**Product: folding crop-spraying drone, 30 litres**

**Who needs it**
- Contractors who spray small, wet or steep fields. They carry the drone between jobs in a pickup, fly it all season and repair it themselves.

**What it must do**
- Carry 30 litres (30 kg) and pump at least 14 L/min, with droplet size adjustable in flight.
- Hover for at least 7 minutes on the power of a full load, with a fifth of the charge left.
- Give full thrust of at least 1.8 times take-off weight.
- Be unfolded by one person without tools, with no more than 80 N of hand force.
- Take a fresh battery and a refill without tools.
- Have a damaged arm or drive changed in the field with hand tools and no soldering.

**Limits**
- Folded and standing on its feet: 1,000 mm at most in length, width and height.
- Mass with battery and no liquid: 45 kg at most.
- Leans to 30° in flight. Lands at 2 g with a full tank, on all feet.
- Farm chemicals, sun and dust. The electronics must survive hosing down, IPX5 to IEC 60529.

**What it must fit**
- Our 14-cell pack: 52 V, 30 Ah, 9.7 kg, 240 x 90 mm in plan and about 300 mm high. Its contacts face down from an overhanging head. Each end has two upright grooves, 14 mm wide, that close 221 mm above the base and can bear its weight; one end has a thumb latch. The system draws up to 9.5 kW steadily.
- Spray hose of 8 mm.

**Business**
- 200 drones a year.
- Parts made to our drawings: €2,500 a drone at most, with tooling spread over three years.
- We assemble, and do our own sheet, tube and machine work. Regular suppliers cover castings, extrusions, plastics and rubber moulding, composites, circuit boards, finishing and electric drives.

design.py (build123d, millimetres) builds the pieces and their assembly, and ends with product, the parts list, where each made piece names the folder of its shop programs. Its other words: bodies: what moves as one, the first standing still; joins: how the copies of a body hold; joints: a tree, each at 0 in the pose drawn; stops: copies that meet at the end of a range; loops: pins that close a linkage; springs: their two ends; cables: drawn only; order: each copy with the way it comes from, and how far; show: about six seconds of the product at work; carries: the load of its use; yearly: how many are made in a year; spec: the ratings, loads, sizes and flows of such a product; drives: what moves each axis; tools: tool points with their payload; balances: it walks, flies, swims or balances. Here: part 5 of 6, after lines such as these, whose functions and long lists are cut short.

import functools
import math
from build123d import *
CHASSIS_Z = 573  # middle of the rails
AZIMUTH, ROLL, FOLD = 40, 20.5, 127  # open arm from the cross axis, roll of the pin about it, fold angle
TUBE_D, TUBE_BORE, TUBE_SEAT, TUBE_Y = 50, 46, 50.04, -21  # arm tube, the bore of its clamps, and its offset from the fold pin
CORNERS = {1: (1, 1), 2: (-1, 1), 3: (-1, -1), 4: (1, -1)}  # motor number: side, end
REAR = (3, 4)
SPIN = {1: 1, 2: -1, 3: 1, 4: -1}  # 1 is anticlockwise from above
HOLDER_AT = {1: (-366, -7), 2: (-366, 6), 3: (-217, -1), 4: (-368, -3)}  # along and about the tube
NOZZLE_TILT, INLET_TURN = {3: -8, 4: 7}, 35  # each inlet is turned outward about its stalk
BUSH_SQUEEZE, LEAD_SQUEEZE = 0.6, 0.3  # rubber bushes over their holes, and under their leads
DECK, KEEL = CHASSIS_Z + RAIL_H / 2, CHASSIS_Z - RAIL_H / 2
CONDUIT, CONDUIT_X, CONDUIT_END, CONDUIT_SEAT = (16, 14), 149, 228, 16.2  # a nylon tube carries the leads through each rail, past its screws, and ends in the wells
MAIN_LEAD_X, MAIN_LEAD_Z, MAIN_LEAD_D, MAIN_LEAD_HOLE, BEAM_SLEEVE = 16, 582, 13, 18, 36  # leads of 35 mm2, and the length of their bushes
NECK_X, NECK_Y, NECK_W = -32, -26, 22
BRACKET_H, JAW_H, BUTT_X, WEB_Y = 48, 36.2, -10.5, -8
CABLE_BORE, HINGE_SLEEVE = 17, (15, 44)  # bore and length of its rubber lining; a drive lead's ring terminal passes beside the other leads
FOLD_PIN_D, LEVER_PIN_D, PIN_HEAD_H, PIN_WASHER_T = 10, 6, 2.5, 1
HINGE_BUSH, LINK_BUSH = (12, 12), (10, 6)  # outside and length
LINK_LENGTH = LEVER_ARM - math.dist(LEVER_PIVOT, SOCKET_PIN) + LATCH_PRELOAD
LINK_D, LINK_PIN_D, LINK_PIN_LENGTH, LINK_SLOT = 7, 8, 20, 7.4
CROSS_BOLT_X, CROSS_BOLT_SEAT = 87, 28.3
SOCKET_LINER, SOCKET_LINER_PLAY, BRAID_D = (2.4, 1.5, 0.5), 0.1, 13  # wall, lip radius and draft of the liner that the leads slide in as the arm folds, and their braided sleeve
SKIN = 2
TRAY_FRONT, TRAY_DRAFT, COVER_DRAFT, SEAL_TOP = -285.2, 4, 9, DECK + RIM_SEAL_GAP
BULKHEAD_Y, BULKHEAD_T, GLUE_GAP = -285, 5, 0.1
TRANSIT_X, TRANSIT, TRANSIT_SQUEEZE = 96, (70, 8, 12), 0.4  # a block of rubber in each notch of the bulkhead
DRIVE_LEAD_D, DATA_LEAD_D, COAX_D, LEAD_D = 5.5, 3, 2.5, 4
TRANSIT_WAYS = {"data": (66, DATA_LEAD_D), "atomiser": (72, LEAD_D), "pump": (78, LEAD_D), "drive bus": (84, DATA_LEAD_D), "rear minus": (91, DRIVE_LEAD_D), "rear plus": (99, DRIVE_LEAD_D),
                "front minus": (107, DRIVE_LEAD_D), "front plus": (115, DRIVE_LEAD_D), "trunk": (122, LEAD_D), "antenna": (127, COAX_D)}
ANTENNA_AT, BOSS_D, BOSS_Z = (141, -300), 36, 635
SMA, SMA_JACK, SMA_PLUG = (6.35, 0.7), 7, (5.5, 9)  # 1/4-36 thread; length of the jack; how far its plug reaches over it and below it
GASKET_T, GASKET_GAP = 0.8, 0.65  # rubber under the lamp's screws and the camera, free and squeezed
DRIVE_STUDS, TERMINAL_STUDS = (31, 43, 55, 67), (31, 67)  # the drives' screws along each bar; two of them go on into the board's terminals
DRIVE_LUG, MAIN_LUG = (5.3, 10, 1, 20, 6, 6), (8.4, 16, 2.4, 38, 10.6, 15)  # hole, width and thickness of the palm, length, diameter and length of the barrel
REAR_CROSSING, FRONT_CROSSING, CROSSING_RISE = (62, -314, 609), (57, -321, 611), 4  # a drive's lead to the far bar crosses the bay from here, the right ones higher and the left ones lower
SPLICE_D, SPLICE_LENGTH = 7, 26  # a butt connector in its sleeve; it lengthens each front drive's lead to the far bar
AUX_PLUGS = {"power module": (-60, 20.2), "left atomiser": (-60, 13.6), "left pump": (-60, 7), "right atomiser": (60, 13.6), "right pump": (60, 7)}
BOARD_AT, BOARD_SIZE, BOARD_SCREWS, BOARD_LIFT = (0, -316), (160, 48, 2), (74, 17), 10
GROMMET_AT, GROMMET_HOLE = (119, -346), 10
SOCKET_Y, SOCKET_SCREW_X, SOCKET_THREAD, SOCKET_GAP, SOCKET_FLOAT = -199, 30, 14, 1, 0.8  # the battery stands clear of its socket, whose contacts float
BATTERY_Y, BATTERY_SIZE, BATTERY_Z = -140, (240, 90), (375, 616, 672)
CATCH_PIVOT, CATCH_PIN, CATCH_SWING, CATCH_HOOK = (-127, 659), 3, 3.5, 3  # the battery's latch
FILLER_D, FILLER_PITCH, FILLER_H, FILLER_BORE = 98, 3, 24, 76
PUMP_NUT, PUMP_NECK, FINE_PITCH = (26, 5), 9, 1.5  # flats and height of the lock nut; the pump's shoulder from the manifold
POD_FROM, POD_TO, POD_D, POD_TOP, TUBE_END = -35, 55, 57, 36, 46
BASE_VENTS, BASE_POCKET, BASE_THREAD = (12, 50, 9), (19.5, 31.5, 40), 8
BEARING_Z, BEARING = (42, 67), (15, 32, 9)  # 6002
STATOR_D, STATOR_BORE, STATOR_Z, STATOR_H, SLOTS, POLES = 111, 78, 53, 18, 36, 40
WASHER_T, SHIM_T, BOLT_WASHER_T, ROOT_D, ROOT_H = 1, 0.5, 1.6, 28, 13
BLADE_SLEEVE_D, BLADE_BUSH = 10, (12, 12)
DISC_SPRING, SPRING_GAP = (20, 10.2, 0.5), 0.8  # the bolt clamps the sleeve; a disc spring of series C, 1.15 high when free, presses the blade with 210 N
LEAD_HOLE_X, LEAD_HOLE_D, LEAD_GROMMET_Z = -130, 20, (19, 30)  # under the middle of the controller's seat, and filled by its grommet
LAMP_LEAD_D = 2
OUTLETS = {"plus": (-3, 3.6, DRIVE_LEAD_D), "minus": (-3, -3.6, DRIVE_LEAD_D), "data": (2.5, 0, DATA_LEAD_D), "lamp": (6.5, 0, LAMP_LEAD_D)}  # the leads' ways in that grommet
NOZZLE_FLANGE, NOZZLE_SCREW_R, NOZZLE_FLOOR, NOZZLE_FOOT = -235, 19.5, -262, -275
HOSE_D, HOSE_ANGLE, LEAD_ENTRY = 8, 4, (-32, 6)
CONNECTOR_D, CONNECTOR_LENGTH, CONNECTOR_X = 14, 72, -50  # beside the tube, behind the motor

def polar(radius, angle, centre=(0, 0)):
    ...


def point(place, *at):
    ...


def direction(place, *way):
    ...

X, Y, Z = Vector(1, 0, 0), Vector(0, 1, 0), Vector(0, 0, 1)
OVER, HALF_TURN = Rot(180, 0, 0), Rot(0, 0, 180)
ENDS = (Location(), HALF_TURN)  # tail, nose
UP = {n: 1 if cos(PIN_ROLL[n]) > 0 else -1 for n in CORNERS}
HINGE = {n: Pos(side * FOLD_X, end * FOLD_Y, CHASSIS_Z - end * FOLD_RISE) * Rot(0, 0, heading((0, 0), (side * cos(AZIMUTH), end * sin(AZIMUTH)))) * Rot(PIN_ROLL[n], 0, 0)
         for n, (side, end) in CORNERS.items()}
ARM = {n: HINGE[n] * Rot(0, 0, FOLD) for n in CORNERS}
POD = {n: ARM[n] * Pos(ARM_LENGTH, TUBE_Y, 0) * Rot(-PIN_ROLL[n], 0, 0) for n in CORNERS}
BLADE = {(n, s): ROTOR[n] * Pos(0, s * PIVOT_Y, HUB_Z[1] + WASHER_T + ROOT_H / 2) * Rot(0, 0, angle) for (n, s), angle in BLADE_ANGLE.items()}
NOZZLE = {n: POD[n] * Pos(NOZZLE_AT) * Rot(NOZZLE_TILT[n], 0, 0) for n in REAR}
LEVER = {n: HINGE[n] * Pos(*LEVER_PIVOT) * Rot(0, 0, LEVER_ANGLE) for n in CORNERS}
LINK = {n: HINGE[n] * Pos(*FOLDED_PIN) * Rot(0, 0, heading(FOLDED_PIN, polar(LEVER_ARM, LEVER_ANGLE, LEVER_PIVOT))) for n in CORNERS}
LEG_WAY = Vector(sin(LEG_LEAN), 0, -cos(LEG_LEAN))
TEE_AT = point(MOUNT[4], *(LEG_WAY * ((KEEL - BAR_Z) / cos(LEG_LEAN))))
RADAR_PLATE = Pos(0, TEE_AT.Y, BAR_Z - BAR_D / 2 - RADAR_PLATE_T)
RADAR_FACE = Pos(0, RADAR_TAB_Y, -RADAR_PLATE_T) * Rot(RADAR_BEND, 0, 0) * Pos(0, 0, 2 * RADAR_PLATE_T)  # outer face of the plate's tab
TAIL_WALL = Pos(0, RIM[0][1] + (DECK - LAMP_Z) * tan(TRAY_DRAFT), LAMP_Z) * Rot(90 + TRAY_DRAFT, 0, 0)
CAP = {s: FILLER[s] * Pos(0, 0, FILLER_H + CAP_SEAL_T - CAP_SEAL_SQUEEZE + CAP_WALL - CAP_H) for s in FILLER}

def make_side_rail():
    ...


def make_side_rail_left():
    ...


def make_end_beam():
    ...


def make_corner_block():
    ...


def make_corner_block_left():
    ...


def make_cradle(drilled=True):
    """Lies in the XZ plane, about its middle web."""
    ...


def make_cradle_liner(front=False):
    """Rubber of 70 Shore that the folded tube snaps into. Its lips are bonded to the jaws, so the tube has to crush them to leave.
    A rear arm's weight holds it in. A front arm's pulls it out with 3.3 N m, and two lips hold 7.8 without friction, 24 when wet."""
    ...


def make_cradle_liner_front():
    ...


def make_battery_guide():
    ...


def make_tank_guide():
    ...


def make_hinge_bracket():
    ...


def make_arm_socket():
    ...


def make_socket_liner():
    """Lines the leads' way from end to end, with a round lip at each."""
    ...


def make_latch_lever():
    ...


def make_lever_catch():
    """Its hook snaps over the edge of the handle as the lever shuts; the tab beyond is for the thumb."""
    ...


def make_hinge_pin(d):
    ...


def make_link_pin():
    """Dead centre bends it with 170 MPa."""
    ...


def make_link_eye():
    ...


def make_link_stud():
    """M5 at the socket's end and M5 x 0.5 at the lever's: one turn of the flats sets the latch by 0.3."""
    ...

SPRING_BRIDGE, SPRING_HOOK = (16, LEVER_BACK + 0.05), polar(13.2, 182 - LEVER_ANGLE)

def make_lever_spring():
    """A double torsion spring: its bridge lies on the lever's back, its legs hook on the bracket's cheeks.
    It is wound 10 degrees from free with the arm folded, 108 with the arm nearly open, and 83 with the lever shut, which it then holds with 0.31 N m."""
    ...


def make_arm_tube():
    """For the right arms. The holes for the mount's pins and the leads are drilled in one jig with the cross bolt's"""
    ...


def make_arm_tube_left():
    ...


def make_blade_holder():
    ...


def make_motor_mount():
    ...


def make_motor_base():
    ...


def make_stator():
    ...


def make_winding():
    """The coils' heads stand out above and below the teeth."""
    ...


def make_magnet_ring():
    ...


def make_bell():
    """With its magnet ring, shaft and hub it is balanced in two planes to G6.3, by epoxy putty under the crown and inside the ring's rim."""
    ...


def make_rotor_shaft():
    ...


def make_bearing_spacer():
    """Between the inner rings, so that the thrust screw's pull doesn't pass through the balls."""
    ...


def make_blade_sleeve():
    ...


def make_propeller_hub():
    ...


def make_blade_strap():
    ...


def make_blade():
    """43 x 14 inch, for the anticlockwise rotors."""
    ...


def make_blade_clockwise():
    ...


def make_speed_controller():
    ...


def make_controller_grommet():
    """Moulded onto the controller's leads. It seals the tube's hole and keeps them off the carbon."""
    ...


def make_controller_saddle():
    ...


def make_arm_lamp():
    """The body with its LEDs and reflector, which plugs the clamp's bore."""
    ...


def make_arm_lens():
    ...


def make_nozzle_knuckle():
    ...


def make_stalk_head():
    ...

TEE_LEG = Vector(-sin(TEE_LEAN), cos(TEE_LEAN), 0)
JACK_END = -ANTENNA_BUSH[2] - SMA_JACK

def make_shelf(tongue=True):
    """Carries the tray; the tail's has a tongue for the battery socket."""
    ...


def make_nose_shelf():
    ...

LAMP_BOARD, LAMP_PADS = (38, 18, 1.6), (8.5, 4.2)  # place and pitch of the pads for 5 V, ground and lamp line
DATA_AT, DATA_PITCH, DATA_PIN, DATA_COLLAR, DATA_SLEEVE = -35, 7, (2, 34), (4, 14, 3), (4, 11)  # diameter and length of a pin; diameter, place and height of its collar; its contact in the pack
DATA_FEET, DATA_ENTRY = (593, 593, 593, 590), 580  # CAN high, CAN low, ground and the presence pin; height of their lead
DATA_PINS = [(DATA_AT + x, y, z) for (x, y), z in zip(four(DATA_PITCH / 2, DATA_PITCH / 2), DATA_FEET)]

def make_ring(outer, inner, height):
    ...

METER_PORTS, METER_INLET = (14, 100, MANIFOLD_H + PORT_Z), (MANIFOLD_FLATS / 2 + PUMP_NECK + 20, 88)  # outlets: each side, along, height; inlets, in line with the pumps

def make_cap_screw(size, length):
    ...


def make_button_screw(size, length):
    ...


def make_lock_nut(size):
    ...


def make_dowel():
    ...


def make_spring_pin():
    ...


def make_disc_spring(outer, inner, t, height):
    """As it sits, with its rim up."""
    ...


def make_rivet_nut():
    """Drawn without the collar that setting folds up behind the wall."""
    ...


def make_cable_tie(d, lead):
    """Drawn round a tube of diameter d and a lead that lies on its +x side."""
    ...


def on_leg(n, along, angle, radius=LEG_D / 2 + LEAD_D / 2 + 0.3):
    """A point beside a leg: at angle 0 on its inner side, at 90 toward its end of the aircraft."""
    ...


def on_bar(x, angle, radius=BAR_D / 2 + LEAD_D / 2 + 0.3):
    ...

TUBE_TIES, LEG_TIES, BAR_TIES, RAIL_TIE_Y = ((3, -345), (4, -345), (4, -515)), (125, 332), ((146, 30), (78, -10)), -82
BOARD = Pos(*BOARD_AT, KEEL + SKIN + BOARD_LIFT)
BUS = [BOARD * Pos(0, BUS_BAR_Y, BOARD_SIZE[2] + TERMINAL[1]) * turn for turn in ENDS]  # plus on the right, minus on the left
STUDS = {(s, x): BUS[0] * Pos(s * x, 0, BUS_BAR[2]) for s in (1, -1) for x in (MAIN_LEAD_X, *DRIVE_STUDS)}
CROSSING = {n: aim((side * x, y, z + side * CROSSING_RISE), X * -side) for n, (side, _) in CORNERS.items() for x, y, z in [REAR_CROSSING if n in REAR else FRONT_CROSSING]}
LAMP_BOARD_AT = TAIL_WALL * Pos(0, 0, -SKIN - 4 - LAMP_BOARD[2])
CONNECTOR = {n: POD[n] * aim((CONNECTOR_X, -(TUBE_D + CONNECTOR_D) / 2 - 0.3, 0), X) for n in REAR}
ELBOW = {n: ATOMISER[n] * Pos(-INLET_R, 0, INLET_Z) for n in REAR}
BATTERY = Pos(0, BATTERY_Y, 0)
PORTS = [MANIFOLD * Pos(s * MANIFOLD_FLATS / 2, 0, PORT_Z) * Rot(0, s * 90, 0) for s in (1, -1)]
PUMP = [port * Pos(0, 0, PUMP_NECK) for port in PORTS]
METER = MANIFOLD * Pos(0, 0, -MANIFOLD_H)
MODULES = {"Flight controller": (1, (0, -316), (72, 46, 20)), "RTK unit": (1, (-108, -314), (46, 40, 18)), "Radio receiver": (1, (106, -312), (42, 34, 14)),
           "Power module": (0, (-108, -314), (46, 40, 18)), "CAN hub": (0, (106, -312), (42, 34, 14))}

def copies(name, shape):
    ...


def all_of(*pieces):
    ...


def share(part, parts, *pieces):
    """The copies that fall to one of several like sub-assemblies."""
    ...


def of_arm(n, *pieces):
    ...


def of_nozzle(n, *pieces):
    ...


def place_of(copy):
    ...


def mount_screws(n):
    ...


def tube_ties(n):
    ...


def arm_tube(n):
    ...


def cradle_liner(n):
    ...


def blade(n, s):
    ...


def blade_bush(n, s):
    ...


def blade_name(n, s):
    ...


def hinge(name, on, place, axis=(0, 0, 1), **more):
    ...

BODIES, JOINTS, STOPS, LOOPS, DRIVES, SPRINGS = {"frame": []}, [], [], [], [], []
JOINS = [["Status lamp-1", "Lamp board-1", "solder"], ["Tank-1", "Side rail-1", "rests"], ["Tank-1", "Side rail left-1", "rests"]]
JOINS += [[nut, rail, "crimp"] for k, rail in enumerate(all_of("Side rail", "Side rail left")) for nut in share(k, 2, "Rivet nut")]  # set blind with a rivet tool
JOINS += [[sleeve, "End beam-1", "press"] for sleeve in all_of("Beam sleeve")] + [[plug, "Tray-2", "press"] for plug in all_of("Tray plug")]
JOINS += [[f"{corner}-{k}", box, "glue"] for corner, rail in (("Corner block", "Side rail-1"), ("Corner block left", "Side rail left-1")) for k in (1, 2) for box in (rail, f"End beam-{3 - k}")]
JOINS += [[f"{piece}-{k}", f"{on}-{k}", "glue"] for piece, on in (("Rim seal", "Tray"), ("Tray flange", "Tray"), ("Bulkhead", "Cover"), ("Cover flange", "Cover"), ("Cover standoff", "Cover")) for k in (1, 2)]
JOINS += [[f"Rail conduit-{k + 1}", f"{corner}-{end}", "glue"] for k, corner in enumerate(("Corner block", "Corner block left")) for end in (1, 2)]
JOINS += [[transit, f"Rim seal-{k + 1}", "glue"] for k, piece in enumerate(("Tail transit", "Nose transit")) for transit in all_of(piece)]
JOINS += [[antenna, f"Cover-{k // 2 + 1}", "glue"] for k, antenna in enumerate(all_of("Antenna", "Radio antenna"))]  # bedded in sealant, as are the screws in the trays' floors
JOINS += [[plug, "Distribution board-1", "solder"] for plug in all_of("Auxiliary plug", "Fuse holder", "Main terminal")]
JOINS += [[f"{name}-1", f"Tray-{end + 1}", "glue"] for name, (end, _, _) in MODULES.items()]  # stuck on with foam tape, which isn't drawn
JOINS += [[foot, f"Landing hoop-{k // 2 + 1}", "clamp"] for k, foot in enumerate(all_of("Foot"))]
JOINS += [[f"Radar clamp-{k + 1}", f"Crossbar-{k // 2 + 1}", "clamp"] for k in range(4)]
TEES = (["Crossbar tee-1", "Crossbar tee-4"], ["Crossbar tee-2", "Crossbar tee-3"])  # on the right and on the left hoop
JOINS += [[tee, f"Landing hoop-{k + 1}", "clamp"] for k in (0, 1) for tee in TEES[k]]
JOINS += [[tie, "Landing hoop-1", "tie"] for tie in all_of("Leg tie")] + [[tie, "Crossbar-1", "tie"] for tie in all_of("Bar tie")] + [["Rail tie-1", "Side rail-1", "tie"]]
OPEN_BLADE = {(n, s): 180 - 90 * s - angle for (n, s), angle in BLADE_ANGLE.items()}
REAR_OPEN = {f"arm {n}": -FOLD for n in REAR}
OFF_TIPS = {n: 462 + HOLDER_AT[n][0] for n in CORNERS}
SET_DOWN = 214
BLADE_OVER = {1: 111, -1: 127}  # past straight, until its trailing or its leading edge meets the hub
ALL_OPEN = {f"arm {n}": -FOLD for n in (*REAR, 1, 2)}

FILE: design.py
for n in CORNERS:
    arm, rotor, lever, link, holder = (f"{kind} {n}" for kind in ("arm", "rotor", "lever", "link", "holder"))
    one = lambda piece: f"{piece}-{n}"
    set_aside = {f"{holder}.slide": OFF_TIPS[n], f"{holder}.turn": 180 * SPIN[n]}
    BODIES[arm] = (of_arm(n, "Arm socket", "Socket liner", "Hinge bush", "Link bush", "Socket screw", "Lever catch", "Catch screw", "Cross bolt", "Cross nut", "Motor mount", "Mount pin", "Motor base", "Base screw", "Stator", "Winding", "Bearing outer ring",
                          "Speed controller", "Controller grommet", "Controller saddle", "Saddle screw", "Arm lamp", "Arm lens", "Arm lamp screw") + [arm_tube(n)] + mount_screws(n) + tube_ties(n)
                   + of_nozzle(n, "Nozzle knuckle", "Knuckle screw", "Tilt bolt", "Tilt nut", "Lead connector", "Connector tie"))
    BODIES[lever], BODIES[link], BODIES[holder] = [one("Latch lever")], of_arm(n, "Link stud", "Link eye", "Link eye fine", "Link pin"), [one("Blade holder")]
    BODIES[rotor] = of_arm(n, "Bearing inner ring", "Bearing spacer", "Rotor shaft", "Thrust washer", "Thrust screw", "Magnet ring", "Bell", "Propeller hub", "Hub screw", "Centre screw",
                           "Blade sleeve", "Friction washer", "Blade shim", "Disc spring", "Blade strap", "Bolt washer", "Blade bolt")
    JOINTS += [hinge(arm, "frame", HINGE[n], range=[-FOLD, 0], holds_by=[cradle_liner(n), arm_tube(n)], **({} if n in REAR else {"after": REAR_OPEN})),
               hinge(lever, "frame", LEVER[n]), hinge(link, arm, LINK[n]),
               hinge(holder, arm, POD[n] * Pos(HOLDER_AT[n][0], 0, -SET_DOWN), (-1, 0, 0), range={"slide": [0, OFF_TIPS[n]], "turn": sorted((0, 180 * SPIN[n]))}, comes_out=True, holds_by="hand",
                     after=ALL_OPEN | {f"{holder}.slide": OFF_TIPS[n]}) | {"type": "turn-slide"},
               hinge(rotor, arm, POD[n], after=ALL_OPEN | set_aside | {blade_name(n, s): OPEN_BLADE[n, s] for s in (1, -1)})]
    STOPS += [{"joint": arm, "at": -FOLD, "between": [one("Arm socket"), one("Hinge bracket")]}, {"joint": arm, "at": 0, "between": [arm_tube(n), cradle_liner(n)]}]
    LOOPS.append({"between": [link, lever], "at": tuple(point(LINK[n], LINK_LENGTH, 0, 0)), "axis": tuple(direction(LINK[n], 0, 0, 1))})
    SPRINGS.append({"copy": one("Lever spring"), "from": ["frame", tuple(point(LEVER[n], *SPRING_HOOK, 21))], "to": [lever, tuple(point(LEVER[n], *SPRING_BRIDGE, 0))]})
    # 2130 W at 2400 rpm steady, 150 A for three seconds; 3300 rpm at full thrust
    DRIVES.append({"joint": rotor, "by": [one("Stator"), one("Magnet ring")], "rated": 8.5, "peak": 17, "speed": 19800, "brake": False})
    JOINS += [[arm_tube(n), one(piece), "clamp"] for piece in ("Arm socket", "Motor mount", "Controller saddle")] + [[tie, arm_tube(n), "tie"] for tie in tube_ties(n)]
    JOINS += [[cradle_liner(n), one("Cradle"), "glue"], [one("Stator"), one("Motor base"), "glue"], [one("Magnet ring"), one("Bell"), "glue"]]
    JOINS.append([one("Arm lens"), one("Arm lamp"), "glue"])  # the lamp is sold with its lens sealed on
    JOINS += [[bush, one("Arm socket"), "press"] for bush in of_arm(n, "Hinge bush", "Link bush")] + [[race, one("Motor base"), "press"] for race in of_arm(n, "Bearing outer ring")]
    JOINS += [[race, one("Rotor shaft"), "press"] for race in of_arm(n, "Bearing inner ring")] + [[one("Hinge sleeve"), one("Hinge bracket"), "press"]]
    JOINS += [[pin, one("Motor mount"), "press"] for pin in of_arm(n, "Mount pin")]
    JOINS += [[dowel, f"Corner block{'' if CORNERS[n][0] > 0 else ' left'}-{1 + (n in REAR)}", "press"] for dowel in of_arm(n, "Bracket dowel")]
    eyes = of_arm(n, "Link eye", "Link eye fine")
    JOINS += [[pin, eye, "press"] for pin, eye in zip(of_arm(n, "Link pin"), eyes)] + [[one("Controller grommet"), arm_tube(n), "press"], [one("Socket liner"), one("Arm socket"), "glue"]]
    locked = [(one("Link stud"), eye) for eye in eyes] + list(zip(of_arm(n, "Pin screw"), of_arm(n, "Fold pin", "Lever pin")))
    locked += [(screw, one("Rotor shaft")) for screw in of_arm(n, "Thrust screw", "Centre screw", "Hub screw")] + [(bolt, one("Propeller hub")) for bolt in of_arm(n, "Blade bolt")]
    JOINS += [[*pair, "glue"] for pair in locked]  # thread locker that a key undoes; the other screws without lock nuts get it too
    for s in (1, -1):
        BODIES[blade_name(n, s)] = [blade(n, s), blade_bush(n, s)]
        JOINTS.append(hinge(blade_name(n, s), rotor, BLADE[n, s], range=sorted((0, OPEN_BLADE[n, s] - s * BLADE_OVER[s * SPIN[n]])), after=ALL_OPEN | set_aside, holds_by=[of_arm(n, "Friction washer")[s < 0], blade(n, s)]))
        JOINS.append([blade_bush(n, s), blade(n, s), "press"])

for n in REAR:
    nozzle, disc = f"nozzle {n}", f"disc {n}"
    one = lambda piece: f"{piece}-{n - 2}"
    BODIES[nozzle] = of_nozzle(n, "Stalk head", "Lead bush", "Lid bush", "Stalk", "Nozzle lid", "Lid ring", "Nozzle body", "Nozzle screw", "Atomiser motor", "Atomiser screw", "Shaft seal", "Hose fitting", "Hose collar")
    BODIES[disc] = of_nozzle(n, "Atomiser shaft", "Atomiser disc", "Disc screw", "Disc nut", "Atomiser plate", "Plate screw")
    JOINTS += [hinge(nozzle, f"arm {n}", NOZZLE[n], (1, 0, 0), range=[-30 - NOZZLE_TILT[n], 30 - NOZZLE_TILT[n]], after=ALL_OPEN, holds_by=[one("Stalk head"), one("Nozzle knuckle")]), hinge(disc, nozzle, NOZZLE[n])]
    DRIVES.append({"joint": disc, "by": [one("Atomiser motor"), one("Atomiser shaft")], "rated": 0.17, "peak": 0.25, "speed": 120000, "brake": False})
    JOINS += [[one("Stalk"), one("Stalk head"), "glue"], [one("Stalk"), one("Nozzle lid"), "glue"], [one("Shaft seal"), one("Nozzle body"), "press"],
              [one("Lead bush"), one("Stalk head"), "press"], [one("Lid bush"), one("Nozzle lid"), "press"]]
    JOINS += [[screw, one("Atomiser motor"), "glue"] for screw in of_nozzle(n, "Atomiser screw")]  # sealant, under the heads too
    JOINS += [[one("Connector tie"), held, "tie"] for held in (arm_tube(n), one("Lead connector"))]

for k, (s, place) in enumerate(CAP.items()):
    BODIES[f"cap {k + 1}"] = share(k, 2, "Filler cap", "Cap seal", "Cap vent")
    JOINTS.append(hinge(f"cap {k + 1}", "frame", place, range=[0, 2400], after=REAR_OPEN, pitch=FILLER_PITCH, comes_out=True) | {"type": "screw"})
    JOINS += [[f"Cap vent-{k + 1}", f"Filler cap-{k + 1}", "snap"], [f"Cap seal-{k + 1}", f"Filler cap-{k + 1}", "press"]]

BODIES["drain plug"] = all_of("Drain plug", "Plug ring", "Strainer")
JOINTS.append(hinge("drain plug", "frame", METER, range=[-2400, 0], pitch=FINE_PITCH, comes_out=True) | {"type": "screw"})

# Tank and battery drop in between their guides. The battery stands on its guides' ribs and latches under the left one's bar; the tank's foot lies under it
BODIES["battery"], BODIES["battery latch"] = all_of("Battery", "Battery contact", "Data contact", "Battery handle"), ["Battery latch-1"]
JOINTS += [{"name": "battery", "type": "slide", "on": "frame", "moves": "battery", "at": (0, BATTERY_Y, CHASSIS_Z), "axis": (0, 0, 1), "range": [0, 240], "comes_out": True,
            "after": {"battery latch": CATCH_SWING}, "holds_by": "hand"},
           hinge("battery latch", "battery", BATTERY * Pos(CATCH_PIVOT[0], 0, CATCH_PIVOT[1]), (0, 1, 0), range=[0, CATCH_SWING], holds_by="hand")]
STOPS.append({"joint": "battery", "at": 0, "between": ["Battery-1", "Battery guide-1"]})
STOPS += [{"joint": "battery latch", "at": at, "between": ["Battery latch-1", "Battery-1"]} for at in (0, CATCH_SWING)]


# ---------------------------------------------------------------- order of assembly
def put(names, way, travel, **more):
    return [{"put": names, "from": tuple(Vector(way)), "travel": travel, **more}]

def fit(names, travel=45, way=(0, 0, 1)):
    """Each copy comes from a direction of its own; those that come the same way share a step."""
    steps = {}
    for name in names:
        steps.setdefault(tuple(round(v, 5) + 0 for v in direction(place_of(name), *way)), []).append(name)
    return [step for own, group in steps.items() for step in put(group, own, travel)]


def first(*names):
    return [{"put": list(names)}]


def group(name, steps, way, travel):
    return [{"group": name, "steps": steps}, *put(["@" + name], way, travel)]


def tied(names):
    return [{"put": names, "in_place": "tied"}] if names else []


def motor_steps(n):
    own, up = lambda *pieces: of_arm(n, *pieces), direction(POD[n], 0, 0, 1)
    bell = first(*own("Bell")) + fit(own("Magnet ring"), 30, -Z) + fit(own("Rotor shaft"), 50, -Z) + fit(own("Propeller hub")) + fit(own("Hub screw")) + fit(own("Centre screw"))
    lower, upper = zip(own("Bearing outer ring"), own("Bearing inner ring"))
    return (first(*own("Motor base")) + put(list(lower), -up, 30) + put(own("Bearing spacer"), up, 40) + put(list(upper), up, 30) + put(own("Stator", "Winding"), up, 40) + group(f"bell {n}", bell, up, 50)
            + fit(own("Thrust washer"), 20, -Z) + fit(own("Thrust screw")))


def nozzle_steps(n):
    own = lambda *pieces: of_nozzle(n, *pieces)
    disc = first(*own("Atomiser disc")) + fit(own("Atomiser plate"), 20) + fit(own("Plate screw"), 15)
    return (first(*own("Nozzle body")) + fit(own("Shaft seal"), 10, -Z) + fit(own("Atomiser motor", "Atomiser shaft"), 60) + fit(own("Atomiser screw")) + group(f"disc {n}", disc, direction(NOZZLE[n], 0, 0, -1), 30)
            + fit(own("Disc nut"), 15) + fit(own("Disc screw")) + fit(own("Lid ring"), 20) + fit(own("Nozzle lid")) + fit(own("Nozzle screw")) + fit(own("Lid bush"), 30) + fit(own("Stalk")) + fit(own("Stalk head"), 60) + fit(own("Lead bush"), 10, -Z)
            + fit(own("Hose fitting", "Hose collar"), 20, -X))


def arm_steps(n):
    own, out, up = lambda *pieces: of_arm(n, *pieces), direction(POD[n], 1, 0, 0), direction(POD[n], 0, 0, 1)
    washers = own("Friction washer")
    steps = first(arm_tube(n)) + put(own("Motor mount"), out, 100) + fit(own("Mount pin"), 20) + put(own("Arm lamp", "Arm lens"), out, 20) + fit(own("Arm lamp screw")) + fit(mount_screws(n))
    steps += put(own("Controller saddle"), -up, 60) + put(own("Speed controller", "Controller grommet"), up, 40) + fit(own("Saddle screw")) + group(f"motor {n}", motor_steps(n), up, 40) + fit(own("Base screw"))
    steps += put(washers[:2], up, 30)
    for s in (-SPIN[n], SPIN[n]):
        steps += group(blade_name(n, s), first(blade(n, s)) + fit([blade_bush(n, s)], 20), up, 50)
    steps += put(washers[2:], up, 20) + put(own("Blade sleeve"), up, 20)
    for piece in ("Blade shim", "Disc spring", "Blade strap", "Bolt washer"):
        steps += put(own(piece), up, 20)
    steps += fit(own("Blade bolt")) + put(own("Blade holder"), -out, 450) + tied(tube_ties(n))
    bushes = own("Hinge bush", "Link bush")
    socket = first(*own("Arm socket")) + fit(bushes[::2], 20) + fit(bushes[1::2], 20, -Z) + fit(own("Socket liner"), 60, -X)
    socket += fit(own("Link eye"), 30) + fit(own("Link pin")[:1], 30) + fit(own("Link stud"), 30)
    steps += group(f"socket {n}", socket, -out, 70) + fit(own("Cross bolt"), 70) + fit(own("Cross nut"), 15) + fit(own("Socket screw")) + fit(own("Lever catch"), 30, -Y) + fit(own("Catch screw"))
    if n in REAR:
        steps += fit(of_nozzle(n, "Nozzle knuckle"), 40, -Z) + fit(of_nozzle(n, "Knuckle screw")) + group(f"nozzle {n}", nozzle_steps(n), -up, 50) + fit(of_nozzle(n, "Tilt bolt")) + fit(of_nozzle(n, "Tilt nut"), 15)
        steps += put(of_nozzle(n, "Lead connector"), direction(POD[n], 0, -1, 0), 30) + tied(of_nozzle(n, "Connector tie"))
    return steps


def hinge_steps(n):
    pinned = [fit([pin], 52) + fit([washer], 10) + fit([screw], 15) for pin, washer, screw in zip(of_arm(n, "Fold pin", "Lever pin"), of_arm(n, "Pin washer"), of_arm(n, "Pin screw"))]
    lever = first(f"Latch lever-{n}") + fit(of_arm(n, "Link eye fine"), 30) + fit(of_arm(n, "Link pin")[1:], 30)
    return (group(f"arm {n}", arm_steps(n), direction(ARM[n], 0, -1, 0), 250) + pinned[0] + group(f"lever {n}", lever, direction(LINK[n], 1, 0, 0), 60)
            + put([f"Lever spring-{n}"], direction(HINGE[n], -0.3, -1, 0).normalized(), 40) + pinned[1])


def gear_steps(k):
    hoop, legs = f"Landing hoop-{k + 1}", ((1, 4), (2, 3))[k]
    steps = first(hoop) + [{"put": [foot], "along": hoop} for foot in share(k, 2, "Foot")] + fit(share(k, 2, "Foot screw")) + fit(share(k, 2, "Foot nut"), 20) + fit(TEES[k], 400, TEE_LEG)
    for n in legs:
        steps += fit(of_arm(n, "Leg mount"), 60, -LEG_WAY) + fit(of_arm(n, "Leg bolt"), 55) + fit(of_arm(n, "Leg nut"), 15)
    return steps


def crossbar_steps(k):
    own = lambda *pieces: share(k, 2, *pieces)
    radar = first(*own("Radar plate")) + fit(own("Radar", "Radome"), 30) + fit(own("Radar screw"), 15)
    if k == 0:
        radar += put(["Height radar-1"], -Z, 30) + fit(all_of("Height radar screw"))
    return fit(own("Tee screw", "Tee bolt")) + fit(own("Tee nut"), 15) + group(f"radar {k + 1}", radar, -Z, 60) + put(own("Radar clamp"), Z, 40) + fit(own("Radar clamp screw"))


def bay_steps(k):
    own = lambda *pieces: share(k, 2, *pieces)
    tray = first(*own("Tray")) + fit(own("Tray flange"), 20) + fit(own("Grommet"), 15) + fit(own("Bay vent"), 15)
    if k == 0:
        tray += fit(["Lamp grommet-1"], 15) + fit(all_of("Sealing washer"), 10) + fit(all_of("Lamp screw")) + fit(all_of("Lamp spacer"), 15, -Z)
        tray += group("lamp", first("Lamp board-1") + fit(["Status lamp-1"], 15), direction(TAIL_WALL, 0, 0, -1), 15) + fit(all_of("Lamp nut"), 10)
    else:
        tray += fit(["Camera gasket-1"], 10) + fit(["Camera-1"], 20) + fit(all_of("Camera screw"), 15)
    steps = group(f"tray {k + 1}", tray, Z, 60) + fit(own("Standoff"), 50) + fit(own("Standoff screw"))
    if k == 0:
        steps += fit(all_of("Beam sleeve"), 40, -Z) + group("board", first("Distribution board-1") + fit(all_of("Auxiliary plug", "Fuse holder", "Main terminal")), Z, 50) + fit(all_of("Board screw")) + fit(all_of("Bus bar"))
        steps += fit(all_of("Main lug", "Drive lug")) + fit(all_of("Main lug washer", "Drive lug washer")) + fit(all_of("Main lug spring", "Drive lug spring"), way=-Z)
        steps += fit(all_of("Terminal screw", "Drive lug screw", "Main lug screw")) + put(all_of("Lead splice"), Z, 30)
    else:
        steps += fit(all_of("Tray plug"), 15, -Z)
    steps += fit(own("Rim seal"), 20) + fit(all_of(("Tail transit", "Nose transit")[k]), 20)
    flange = first(*own("Cover flange")) + fit(own("Cover post"), 20, -Z) + fit(own("Flange screw"), 15)
    cover = first(*own("Cover")) + put(own("Bulkhead"), -Z, 40) + put(own("Cover standoff"), -Z, 40) + fit(all_of(("Antenna", "Radio antenna")[k]), 20) + fit(own("Antenna nut"), 30)
    cover += group(f"cover flange {k + 1}", flange, -Z, 40) + fit(own("Antenna plug"), 30, -Z)  # the plugs go on with the cover held over its bay, on their leads' slack
    return steps + fit([f"{name}-1" for name, (end, _, _) in MODULES.items() if end == k], 60) + group(f"cover {k + 1}", cover, Z, 100) + fit(own("Post screw")) + fit(own("Cover screw"), 70)


ORDER = first("End beam-1") + put(["Corner block-2"], X, 50) + put(["Corner block left-2"], -X, 50) + put(all_of("Side rail", "Side rail left"), Y, 50)
ORDER += fit(all_of("Rivet nut"), 15) + fit(all_of("Rail conduit"), 460)
ORDER += group("nose frame", first("End beam-2") + put(["Corner block-1"], X, 50) + put(["Corner block left-1"], -X, 50), Y, 50)
ORDER += fit(all_of("Rail screw", "Beam screw")) + fit(all_of("Shelf", "Nose shelf"), 20, -Z) + fit(all_of("Shelf screw"))
ORDER += fit(all_of("Cradle"), 30, X) + fit(all_of("Cradle screw")) + fit(all_of("Cradle liner", "Cradle liner front"), 25)
ORDER += fit(all_of("Battery guide", "Tank guide"), 30, -X) + fit(all_of("Battery guide screw", "Tank guide screw"))
ORDER += fit(all_of("Bracket dowel"), 20) + fit(all_of("Hinge bracket"), 20, X) + fit(all_of("Bracket screw"), 90) + fit(all_of("Hinge sleeve"), 100, -Z)
ORDER += group("landing gear", gear_steps(0) + put(all_of("Crossbar"), -X, 40) + group("left gear", gear_steps(1), -X, 40), -Z, 30) + fit(all_of("Leg mount screw"), 70) + crossbar_steps(0) + crossbar_steps(1) + tied(all_of("Leg tie", "Bar tie", "Rail tie"))
ORDER += bay_steps(0) + bay_steps(1) + fit(all_of("Battery socket", "Socket contact", "Data pin"), 70) + fit(all_of("Battery socket screw"))
OUTLET = first("Manifold-1") + fit(["Outlet seal-1"], 10)
for k, port in enumerate(PORTS):
    pump = first(*share(k, 2, "Pump", "Pump nut", "Pump washer")) + fit(share(k, 2, "Pump seal"), 25, -Z)
    OUTLET += group(f"pump {k + 1}", pump, direction(port, 0, 0, 1), 20)
TANK = first("Tank-1") + fit(["Outlet flange-1"], 20, -Z) + group("outlet", OUTLET, -Z, 30) + fit(all_of("Manifold screw"), 55) + fit(["Flowmeter-1"], 30, -Z) + fit(all_of("Flowmeter screw"), 55)
TANK += group("drain plug", first("Drain plug-1", "Strainer-1") + fit(["Plug ring-1"], 90), -Z, 85)
ORDER += group("tank", TANK, Z, 460)
for k in (0, 1):
    cap, seal, vent = BODIES[f"cap {k + 1}"]
    ORDER += group(f"cap {k + 1}", first(cap) + fit([vent], 15) + fit([seal], 30, -Z), direction(place_of(cap), 0, 0, 1), 30)
for n in (*REAR, 1, 2):
    ORDER += hinge_steps(n)
ORDER += put(BODIES["battery"] + BODIES["battery latch"], Z, 260)  # the latch swings out as its ramp passes the bar


# ---------------------------------------------------------------- cables and hoses
# 52 V rail: 14S battery (fuse, switch and protection inside), blade connector, two leads of 35 mm2 bolted to copper bus bars of 128 mm2; 195 A in hover, 620 A for 3 s
#   rotors 1 to 4: ring terminals on the bars, two leads of 6 mm2 through rail, hinge and tube to the speed controller (50 A, 150 A for 3 s), three phases of 6 mm2 to the stator; sensorless, no brake
#     They run in a nylon conduit in the rail and in a braided sleeve round the fold. The ring terminals pass every bore on that way, so an arm comes off with its leads
#     A drive comes with 1350 of lead. Each front drive's lead to the far bar has a tail of the same wire, crimped on with a butt splice that lies inside the bay
#   pumps (1.2 A each), atomisers (7 A each, 10.3 A peak) and power module (2 A): XT30 outlets on the board, behind ceramic fuses in closed holders that break 1500 A at 63 V DC
# 12 V and 5 V rails: power module, 5 A and 3 A, for flight controller, RTK unit, receiver, camera, CAN hub and status lamp
# CAN with 12 V: flight controller, trunk in the right rail, hub; from there the rear drives, radars, flowmeter and the battery's data pins; arm lamps hang on their controllers
#   The battery's gauge sends charge, current, cell voltages and temperature on two of its four data pins; the third is ground, and the hub ties the fourth to it to switch the pack on
#   Pumps and atomisers have their drivers built in and run only on a CAN command: each lead carries a pair, which branches off to the hub inside the bay
#   The trunk also carries the flight controller's lamp line, which the hub passes on to the status lamp
# Coax: the rear GNSS antennas to the RTK unit, the front 2.4 GHz antennas to the receiver; each has an SMA plug and a loop that lets its cover rise 100 to be unplugged
# Leads end on the modules' keyed sockets, whose plugs aren't drawn
# No stop button: the drives are disarmed by radio, and the battery's own switch cuts the rail
def cable(d, finish, *stations):
    """Stations are (body, point) or (body, point, direction); without one the cable runs on smoothly."""
    points = [Vector(s[1]) for s in stations]
    ways = [Vector(s[2]) if len(s) > 2 else (points[min(k + 1, len(points) - 1)] - p).normalized() + (p - points[max(k - 1, 0)]).normalized() if 0 < k < len(points) - 1
            else points[1] - p if k == 0 else p - points[-2] for k, (s, p) in enumerate(zip(stations, points))]
    return {"d": d, "finish": finish, "through": [[s[0], tuple(p), tuple(way.normalized())] for s, p, way in zip(stations, points, ways)]}


def on_frame(side, end, *stations):
    """Stations given for the right rear corner, carried to any corner."""
    turn = lambda v: Vector(side * v[0], -end * v[1], v[2])
    return [("frame", turn(s), *([turn(s[3:])] if len(s) > 3 else [])) for s in stations]


def backward(stations):
    return [(s[0], s[1], *[-Vector(way) for way in s[2:]]) for s in reversed(stations)]


def round_fold(n, y, z):
    """Past the cross bolt, through socket and bracket, and into the corner block's well."""
    return [*[(f"arm {n}", point(ARM[n], x, TUBE_Y + across + y, z), direction(ARM[n], -1, 0, 0)) for x, across in ((150, -10), (CROSS_BOLT_X, -10), (0, -5))],
            *[("frame", point(HINGE[n], x, NECK_Y + y, z), direction(HINGE[n], -1, 0, 0)) for x in (BUTT_X - 3, NECK_X - 30)]]


def out_of_controller(n, outlet, way, bend):
    """Down through the grommet, and round into the tube."""
    (x, y, _), (low, high) = OUTLETS[outlet], LEAD_GROMMET_Z
    return [*[(f"arm {n}", point(POD[n], LEAD_HOLE_X + x, y, z), direction(POD[n], 0, 0, -1)) for z in (high, low)],
            (f"arm {n}", point(POD[n], LEAD_HOLE_X + x + way * bend, y, low - bend), direction(POD[n], way, 0, 0))]


def behind_fuses(side, y, z):
    """Across the tail's bay from one side, clear of the holders' caps."""
    return [("frame", (s * side * 54, y, z), X * -side) for s in (1, -1)]


def transit(side, end, way):
    """Through the bulkhead, into the bay."""
    return on_frame(side, end, *[(TRANSIT_WAYS[way][0], BULKHEAD_Y + s * (TRANSIT[1] / 2 + 1), SEAL_TOP + TRANSIT[2] / 2, 0, -1, 0) for s in (1, -1)])


def out_of_well(side, end, way):
    """From the hinge, up the well and over the corner block."""
    x, (across, along) = TRANSIT_WAYS[way][0], {"rear plus": (0, 0), "rear minus": (-2, 6), "drive bus": (-4, 11)}[way]
    return on_frame(side, end, (146 + across, -243 + along, 588, -0.6, 0, 0.8), (126 + across, -251 + along, 611, -0.9, -0.4, 0.15), (x + 6, -264 + along / 2, 609, -0.55, -0.8, -0.15)) + transit(side, end, way)


IN_RAIL = {"front plus": (1.5, 2.8), "front minus": (1.5, -2.8), "trunk": (-4, 1.6), "antenna": (-3.6, -2.4)}  # places in the conduit


def out_of_rail(side, end, way):
    """From the conduit, up the well and over the corner block."""
    x, z, to = CONDUIT_X + IN_RAIL[way][0], CHASSIS_Z + IN_RAIL[way][1], TRANSIT_WAYS[way][0]
    return on_frame(side, end, (x, -CONDUIT_END, z, 0, -1, 0), (x - 3, -248, z + 19, -0.35, -0.35, 0.85), (to + 8, -263, 611, -0.65, -0.75, 0)) + transit(side, end, way)


def along_rail(side, way):
    """From the front well to the tail's bay."""
    return on_frame(side, -1, (CONDUIT_X + IN_RAIL[way][0], CONDUIT_END, CHASSIS_Z + IN_RAIL[way][1], 0, -1, 0)) + out_of_rail(side, -1, way)


def bay_to_bay(side, way):
    return backward(out_of_rail(side, 1, way)) + out_of_rail(side, -1, way)


def across_bay(n, *runs):
    """So far along the straight run toward the far bar."""
    return [("frame", point(CROSSING[n], 0, 0, run), direction(CROSSING[n], 0, 0, 1)) for run in runs]


def to_bus_bar(pole, x):
    """Over the bar, and round into the barrel of its ring terminal."""
    barrel = point(STUDS[pole, x], 0, DRIVE_LUG[1] / 2 - DRIVE_LUG[3], DRIVE_LUG[4] / 2)
    bend = 3 * DRIVE_LEAD_D
    return [("frame", barrel + Z * 2 * bend, -Y), ("frame", barrel + (Z - Y) * bend, -Z), ("frame", barrel, Y)]


def module_top(name, x=0, y=0):
    end, at, size = MODULES[name]
    return "frame", point(ENDS[end], *at, KEEL + SKIN + size[2]) + Vector(x, y, 0), -Z


def plug_top(outlet):
    return "frame", point(BOARD, *AUX_PLUGS[outlet], BOARD_SIZE[2] + 18), -Z


def lamp_pad(k):
    return "frame", point(LAMP_BOARD_AT, LAMP_PADS[0], k * LAMP_PADS[1], 0), direction(LAMP_BOARD_AT, 0, 0, 1)


def arch(start, end, z):
    """A short lead between two things that stand in one bay."""
    middle = (Vector(start[1]) + Vector(end[1])) / 2
    return [*backward([start]), ("frame", (middle.X, middle.Y, z)), end]


def over_beam(side, start, way):
    """From a plug, out of the bay, over the end beam and down inside the frame."""
    x = TRANSIT_WAYS[way][0]
    return backward([*on_frame(side, -1, (x + 2, -238, 584, 0, -0.1, 1), (x, -260, 606, 0, -1, 0)), *transit(side, -1, way), start])


def under_rail(side, way, x):
    """Forward against the rail's underside, as far as the tie."""
    z = KEEL - TRANSIT_WAYS[way][1] / 2 - 0.2
    return on_frame(side, -1, (TRANSIT_WAYS[way][0] + 26, -218, 540), (x - 2, -180, z - 2, 0.2, 1, 0.1), (x, RAIL_TIE_Y, z, 0, 1, 0))


def along_arm(n, turn):
    """Under the tube, from the socket to the controller."""
    side = CORNERS[n][0]
    spot = lambda x, radius, angle: point(POD[n], x, *polar(radius, 270 - (angle - turn) * side))
    return [(f"arm {n}", spot(*at), direction(POD[n], 1, 0, 0)) for at in ((-580, 44, HOSE_ANGLE), (-515, 29.3, HOSE_ANGLE), (-345, 29.3, HOSE_ANGLE), (-205, 29.3, HOSE_ANGLE), (-160, 36, HOSE_ANGLE))]


RED, BLACK, CLEAR_HOSE = "red rubber", "black rubber", "#e4e4ea plastic"
CABLES = [cable(MAIN_LEAD_D, colour, ("frame", (s * MAIN_LEAD_X, SOCKET_Y - 12, MAIN_LEAD_Z), -Y), ("frame", (s * MAIN_LEAD_X, BUS[0].position.Y + MAIN_LUG[3] - MAIN_LUG[1] / 2, MAIN_LEAD_Z), -Y)) for s, colour in ((1, RED), (-1, BLACK))]
for n, (side, end) in CORNERS.items():
    for pole, colour in ((1, RED), (-1, BLACK)):
        way = f"{'rear' if n in REAR else 'front'} {'plus' if pole > 0 else 'minus'}"
        stud = DRIVE_STUDS[(2 + (n not in REAR)) if pole == side else int(n not in REAR)]
        lead = [*out_of_controller(n, way.split()[1], -1, 18), *round_fold(n, -1, 2.8 * pole), *(out_of_well(side, end, way) if n in REAR else along_rail(side, way))]
        if pole != side and n in REAR:
            lead += across_bay(n, 0, REAR_CROSSING[0])
        elif pole != side:  # the drive's own lead ends in the splice, and the tail goes on
            CABLES.append(cable(DRIVE_LEAD_D, colour, *lead, *across_bay(n, 0)))
            lead = across_bay(n, SPLICE_LENGTH, FRONT_CROSSING[0])
        CABLES.append(cable(DRIVE_LEAD_D, colour, *lead, *to_bus_bar(pole, stud)))
    bus = module_top("CAN hub", -8 + 4 * side, 0) if n in REAR else module_top("Flight controller", 24 * side, -12)
    CABLES.append(cable(DATA_LEAD_D, BLACK, *out_of_controller(n, "data", -1, 24), *round_fold(n, 3.6, 0), *out_of_well(side, end, "drive bus"), *(behind_fuses(side, -313, 600) if n == 3 else []), bus))
    CABLES.append(cable(BRAID_D, "#1c1c1e fabric", *round_fold(n, -0.5, 0)))  # the braided sleeve round those three
    for k in (-1, 0, 1):  # each phase has a vent of the base to itself
        x, y = polar(BASE_VENTS[1], 180 + k * 360 / BASE_VENTS[0])
        CABLES.append(cable(DRIVE_LEAD_D, BLACK, (f"arm {n}", point(POD[n], x, y, POD_TOP - 1)), (f"arm {n}", point(POD[n], x, y, STATOR_Z - 3.5))))
    CABLES.append(cable(LAMP_LEAD_D, BLACK, *out_of_controller(n, "lamp", 1, 14), (f"arm {n}", point(POD[n], POD_TO - 8, 0, 0), direction(POD[n], 1, 0, 0))))

for n in REAR:
    side, nozzle, hand = CORNERS[n][0], f"nozzle {n}", "right" if n == 4 else "left"
    pump, down, out = PUMP[side < 0], direction(NOZZLE[n], 0, 0, -1), direction(POD[n], 1, 0, 0)
    x, y, z = METER_PORTS
    slack = lambda drop: ("frame", point(HINGE[n], 0, 0, -UP[n] * drop), X * side)  # on the fold's axis, so that folding doesn't pull
    to_arm = [*on_frame(side, -1, (178, -200, 532), (208, -240, 532)), slack(48)]
    CABLES.append(cable(HOSE_D, CLEAR_HOSE, ("frame", point(pump, 0, 36, 20), Y), ("frame", point(METER, side * METER_INLET[0], METER_INLET[1] - 12, z), Y)))
    CABLES.append(cable(HOSE_D, CLEAR_HOSE, *[("frame", point(METER, side * x, y + along, z), Y) for along in (6, 13)], *on_frame(side, -1, (62, 210, 228), (132, 190, 300), (146, 120, 470), (152, 40, 536, 0, -1, 0.1), (156, RAIL_TIE_Y, KEEL - HOSE_D / 2 - 0.2, 0, -1, 0), (160, -150, 539, 0.1, -1, 0)), *to_arm,
                        *along_arm(n, 0), (nozzle, point(NOZZLE[n], -56, -side * 24, -45)), (nozzle, point(NOZZLE[n], -33, -side * 26, -130)), (nozzle, point(ELBOW[n], 0, 0, 60), down)))
    CABLES.append(cable(LEAD_D, BLACK, *over_beam(side, plug_top(f"{hand} atomiser"), "atomiser"), *on_frame(side, -1, (100, -216, 533), (160, -205, 526), (206, -240, 524)), slack(56), *along_arm(n, 12),
                        (f"arm {n}", point(POD[n], -120, -20, -30)), (f"arm {n}", point(CONNECTOR[n], 0, 0, -CONNECTOR_LENGTH / 2), out)))
    CABLES.append(cable(LEAD_D, BLACK, (f"arm {n}", point(CONNECTOR[n], 0, 0, CONNECTOR_LENGTH / 2), out), *[(f"arm {n}", point(POD[n], *at)) for at in ((4, -42, -14), (-20, -36, -50))],
                        (nozzle, point(NOZZLE[n], -32, -14, -24)), (nozzle, point(NOZZLE[n], -13, 0, LEAD_ENTRY[0]), direction(NOZZLE[n], 1, 0, 0)), (nozzle, point(NOZZLE[n], -5, 0, LEAD_ENTRY[0]), direction(NOZZLE[n], 1, 0, 0)), (nozzle, point(NOZZLE[n], 1, 0, LEAD_ENTRY[0] - 7), down), (nozzle, point(NOZZLE[n], 0, 0, NOZZLE_FLOOR + 36), down)))
    CABLES.append(cable(LEAD_D, BLACK, *over_beam(side, plug_top(f"{hand} pump"), "pump"), *under_rail(side, "pump", 148.5), *on_frame(side, -1, (146, -20, 528), (144, 44, 440), (150, 60, 260)), ("frame", point(pump, 0, 0, 82), X * -side)))
    for k, way in enumerate(("pump", "atomiser")):  # their CAN pairs
        CABLES.append(cable(2, BLACK, transit(side, -1, way)[1], *(behind_fuses(side, -313 - 3 * k, 596) if side < 0 else []), module_top("CAN hub", -14 + 6 * k + 3 * side, 8)))

CABLES += [
    cable(DATA_LEAD_D, BLACK, *over_beam(1, module_top("CAN hub", -16, -4), "data"), *under_rail(1, "data", 144), *on_frame(1, -1, (141, -20, 524), (148, 70, 430), (130, 112, 270)), ("frame", point(METER, 28, 58, 8), -X)),
    cable(DATA_LEAD_D, BLACK, *backward([module_top("CAN hub", -16, 2)]), *behind_fuses(1, -310, 603), *backward(transit(-1, -1, "data")), *on_frame(-1, -1, (58, -254, 604, -0.4, 1, -0.4)),
          *[("frame", (DATA_AT, SOCKET_Y - y, DATA_ENTRY), Y) for y in (16, 9)]),
    *[cable(1, BLACK, ("frame", (DATA_AT + (x - DATA_AT) / 5, SOCKET_Y - 9, DATA_ENTRY - y / 5), Y), ("frame", (x, SOCKET_Y + y, z), Z)) for x, y, z in DATA_PINS],  # its four cores
    cable(LEAD_D, BLACK, *arch(plug_top("power module"), module_top("Power module", 12, 8), 596)),
    cable(LEAD_D, BLACK, *arch(module_top("Power module", 12, -8), module_top("CAN hub", -8, -8), 602)),
    *[cable(1.6, colour, *backward([module_top("Power module", 16 + 2 * s, -14)]), ("frame", (-50, -340, 600 + 2 * s)), ("frame", (-4, -341, 594 + 2 * s), Vector(1, 0, -0.4)), lamp_pad(pad)) for s, pad, colour in ((1, 1, RED), (-1, 0, BLACK))],
    cable(1.6, BLACK, *backward([module_top("CAN hub", 2, -12)]), ("frame", (60, -338, 598), -X), ("frame", (18, -343, 588), Vector(-0.8, -0.1, -0.6)), lamp_pad(-1)),
    cable(LEAD_D, BLACK, *backward([module_top("Flight controller", 28, 0)]), ("frame", (80, 310, 604), X), *bay_to_bay(1, "trunk"), module_top("CAN hub", 12, 2)),
    cable(LEAD_D, BLACK, *backward([module_top("Flight controller", -28, 0)]), ("frame", (-80, 310, 604), -X), *bay_to_bay(-1, "trunk"), module_top("Power module", -10, -2)),
    cable(3, BLACK, *arch(module_top("RTK unit", -14, 10), module_top("Flight controller", 28, 12), 594)),
    cable(3, BLACK, *arch(module_top("Radio receiver", 12, 10), module_top("Flight controller", -28, 12), 594)),
    cable(3, BLACK, ("frame", point(HALF_TURN * TAIL_WALL, 0, 0, GASKET_GAP), -Y), ("frame", (-40, 342, 590)), module_top("Radio receiver", 4, 10)),
    cable(LEAD_D, BLACK, ("frame", point(RADAR_PLATE, -28, 6, -18), -Z), ("frame", point(RADAR_PLATE, -42, -24, -32), Vector(0, -1, -0.2)), ("frame", point(RADAR_PLATE * RADAR_FACE, -31, -26, 4), X)),
]
for side in (1, -1):  # antenna leads: the rear pair to the RTK unit, the front pair to the receiver
    x, y = ANTENNA_AT
    loop = lambda end: on_frame(side, end, (x, y, BOSS_Z + JACK_END - SMA_PLUG[1], 0, 0, -1), (x, y, 568, 0, 0, -1), (x, y - 12, 556, 0, -1, 0), (x, y - 24, 568, 0, 0, 1), (x - 2, y - 24, 592, -0.2, 0, 1))
    CABLES.append(cable(COAX_D, BLACK, *loop(-1), *on_frame(side, -1, (x - 11, y - 9, 608, -0.3, 1, 0)), *backward(bay_to_bay(side, "antenna")), *([("frame", (-80, 306, 612), X), ("frame", (20, 304, 608), X)] if side < 0 else []), module_top("RTK unit", 4 * side, -6)))
    CABLES.append(cable(COAX_D, BLACK, *loop(1), *on_frame(side, 1, (x - 19, y - 22, 606, -1, 0, 0)), *([("frame", (0, 320, 608), -X)] if side > 0 else []), module_top("Radio receiver", 4 * side, -8)))
for n, end, bus in ((4, 0, module_top("CAN hub", 12, -10)), (2, 1, module_top("Flight controller", -20, 16))):  # radar leads, down a leg and along the crossbar
    there = lambda p: point(ENDS[end], *p)
    CABLES.append(cable(LEAD_D, BLACK, *backward([bus]), *[("frame", there((*GROMMET_AT, z)), -Z) for z in (KEEL + 12, KEEL - 8)], ("frame", there((120, -322, 490))),
                        *[("frame", on_leg(n, along, angle)) for along, angle in ((LEG_TIES[0], 0), (170, 55), (215, 135), (255, 215), (295, 295), (LEG_TIES[1], 360))],
                        ("frame", there((184, TEE_AT.Y - 12, 214))), *[("frame", there(on_bar(x, angle)), there((-1, 0, 0))) for x, angle in BAR_TIES], ("frame", there((56, TEE_AT.Y - 30, 196))),
                        ("frame", there(point(RADAR_PLATE * RADAR_FACE, 31, 18, 4)), there((-1, 0, 0)))))


if __name__ == "__main__":
    assembly = Compound(children=[
        *copies("Side rail", make_side_rail()),  # Side rail
        *copies("Side rail left", make_side_rail_left()),  # Side rail left
        *copies("Rail conduit", make_ring(*CONDUIT, 2 * CONDUIT_END)),  # Rail conduit
        *copies("End beam", make_end_beam()),  # End beam
        *copies("Corner block", make_corner_block()),  # Corner block
        *copies("Corner block left", make_corner_block_left()),  # Corner block left
        *copies("Rail screw", make_button_screw(5, 12)),  # Rail screw
        *copies("Rivet nut", make_rivet_nut()),  # Rivet nut
        *copies("Beam screw", make_button_screw(5, 12)),  # Beam screw
        *copies("Shelf screw", make_button_screw(5, 16)),  # Shelf screw
        *copies("Shelf", make_shelf()),  # Shelf
        *copies("Nose shelf", make_nose_shelf()),  # Nose shelf
        *copies("Cradle", make_cradle()),  # Cradle
        *copies("Cradle liner", make_cradle_liner()),  # Cradle liner
        *copies("Cradle liner front", make_cradle_liner_front()),  # Cradle liner front
        *copies("Cradle screw", make_button_screw(4, 12)),  # Cradle screw
        *copies("Battery guide", make_battery_guide()),  # Battery guide
        *copies("Battery guide screw", make_cap_screw(4, 16)),  # Battery guide screw
        *copies("Tank guide", make_tank_guide()),  # Tank guide
        *copies("Tank guide screw", make_button_screw(4, 12)),  # Tank guide screw
        *copies("Hinge bracket", make_hinge_bracket()),  # Hinge bracket
        *copies("Bracket dowel", make_dowel()),  # Bracket dowel
        *copies("Bracket screw", make_cap_screw(6, 30)),  # Bracket screw
        *copies("Hinge sleeve", make_ring(CABLE_BORE + BUSH_SQUEEZE, *HINGE_SLEEVE)),  # Hinge sleeve
        *copies("Beam sleeve", make_ring(MAIN_LEAD_HOLE + BUSH_SQUEEZE, MAIN_LEAD_D - LEAD_SQUEEZE, BEAM_SLEEVE)),  # Beam sleeve
        *copies("Fold pin", make_hinge_pin(FOLD_PIN_D)),  # Fold pin
        *copies("Lever pin", make_hinge_pin(LEVER_PIN_D)),  # Lever pin
        *copies("Pin washer", make_ring(14, 4.3, PIN_WASHER_T)),  # Pin washer
        *copies("Pin screw", make_button_screw(4, 8)),  # Pin screw
        *copies("Latch lever", make_latch_lever()),  # Latch lever
        *copies("Lever spring", make_lever_spring()),  # Lever spring
        *copies("Link stud", make_link_stud()),  # Link stud
        *copies("Link eye", make_link_eye()),  # Link eye
        *copies("Link eye fine", make_link_eye()),  # Link eye fine
        *copies("Link pin", make_link_pin()),  # Link pin
        *copies("Arm socket", make_arm_socket()),  # Arm socket
        *copies("Socket liner", make_socket_liner()),  # Socket liner

        *copies("Hinge bush", make_ring(HINGE_BUSH[0], FOLD_PIN_D, HINGE_BUSH[1])),  # Hinge bush
        *copies("Link bush", make_ring(LINK_BUSH[0], LINK_PIN_D, LINK_BUSH[1])),  # Link bush
        *copies("Socket screw", make_cap_screw(4, 16)),  # Socket screw
        *copies("Lever catch", make_lever_catch()),  # Lever catch
        *copies("Catch screw", make_button_screw(3, 8)),  # Catch screw
        *copies("Cross bolt", make_cap_screw(4, 65)),  # Cross bolt
        *copies("Cross nut", make_lock_nut(4)),  # Cross nut
        *copies("Arm tube", make_arm_tube()),  # Arm tube
        *copies("Arm tube left", make_arm_tube_left()),  # Arm tube left
        *copies("Tube tie", make_cable_tie(TUBE_D, HOSE_D)),  # Tube tie
        *copies("Blade holder", make_blade_holder()),  # Blade holder
        *copies("Motor mount", make_motor_mount()),  # Motor mount
        *copies("Mount pin", make_spring_pin()),  # Mount pin
        *copies("Mount screw", make_cap_screw(4, 16)),  # Mount screw
        *copies("Motor base", make_motor_base()),  # Motor base
        *copies("Base screw", make_cap_screw(4, 12)),  # Base screw
        *copies("Stator", make_stator()),  # Stator
        *copies("Winding", make_winding()),  # Winding
        *copies("Bearing outer ring", make_ring(32, 20.5, BEARING[2])),  # Bearing outer ring
        *copies("Bearing inner ring", make_ring(20.4, 15, BEARING[2])),  # Bearing inner ring
        *copies("Bearing spacer", make_bearing_spacer()),  # Bearing spacer
        *copies("Rotor shaft", make_rotor_shaft()),  # Rotor shaft
        *copies("Thrust washer", make_ring(18, 6.4, 1.6)),  # Thrust washer
        *copies("Thrust screw", make_button_screw(6, 12)),  # Thrust screw
        *copies("Magnet ring", make_magnet_ring()),  # Magnet ring
        *copies("Bell", make_bell()),  # Bell
        *copies("Propeller hub", make_propeller_hub()),  # Propeller hub
        *copies("Hub screw", make_cap_screw(5, 16)),  # Hub screw
        *copies("Centre screw", make_button_screw(6, 16)),  # Centre screw
        *copies("Blade", make_blade()),  # Blade
        *copies("Blade clockwise", make_blade_clockwise()),  # Blade clockwise
        *copies("Blade bush", make_ring(BLADE_BUSH[0], BLADE_SLEEVE_D, BLADE_BUSH[1])),  # Blade bush
        *copies("Blade sleeve", make_blade_sleeve()),  # Blade sleeve
        *copies("Friction washer", make_ring(22, 10.2, WASHER_T)),  # Friction washer
        *copies("Blade shim", make_ring(16, 10, SHIM_T)),  # Blade shim
        *copies("Disc spring", make_disc_spring(*DISC_SPRING, SPRING_GAP)),  # Disc spring
        *copies("Blade strap", make_blade_strap()),  # Blade strap
        *copies("Bolt washer", make_ring(12, 6.4, BOLT_WASHER_T)),  # Bolt washer
        *copies("Blade bolt", make_cap_screw(6, 30)),  # Blade bolt
        *copies("Speed controller", make_speed_controller()),  # Speed controller
        *copies("Controller grommet", make_controller_grommet()),  # Controller grommet
        *copies("Controller saddle", make_controller_saddle()),  # Controller saddle
        *copies("Saddle screw", make_cap_screw(3, 12)),  # Saddle screw
        *copies("Arm lamp", make_arm_lamp()),  # Arm lamp
        *copies("Arm lens", make_arm_lens()),  # Arm lens
        *copies("Arm lamp screw", make_button_screw(3, 10)),  # Arm lamp screw
        *copies("Nozzle knuckle", make_nozzle_knuckle()),  # Nozzle knuckle
        *copies("Knuckle screw", make_cap_screw(4, 20)),  # Knuckle screw
        *copies("Tilt bolt", make_button_screw(6, 20)),  # Tilt bolt
        *copies("Tilt nut", make_lock_nut(6)),  # Tilt nut
        *copies("Stalk head", make_stalk_head()),  # Stalk head
        *copies("Lead bush", make_ring(LEAD_ENTRY[1] + BUSH_SQUEEZE, LEAD_D - LEAD_SQUEEZE, 7)),  # Lead bush
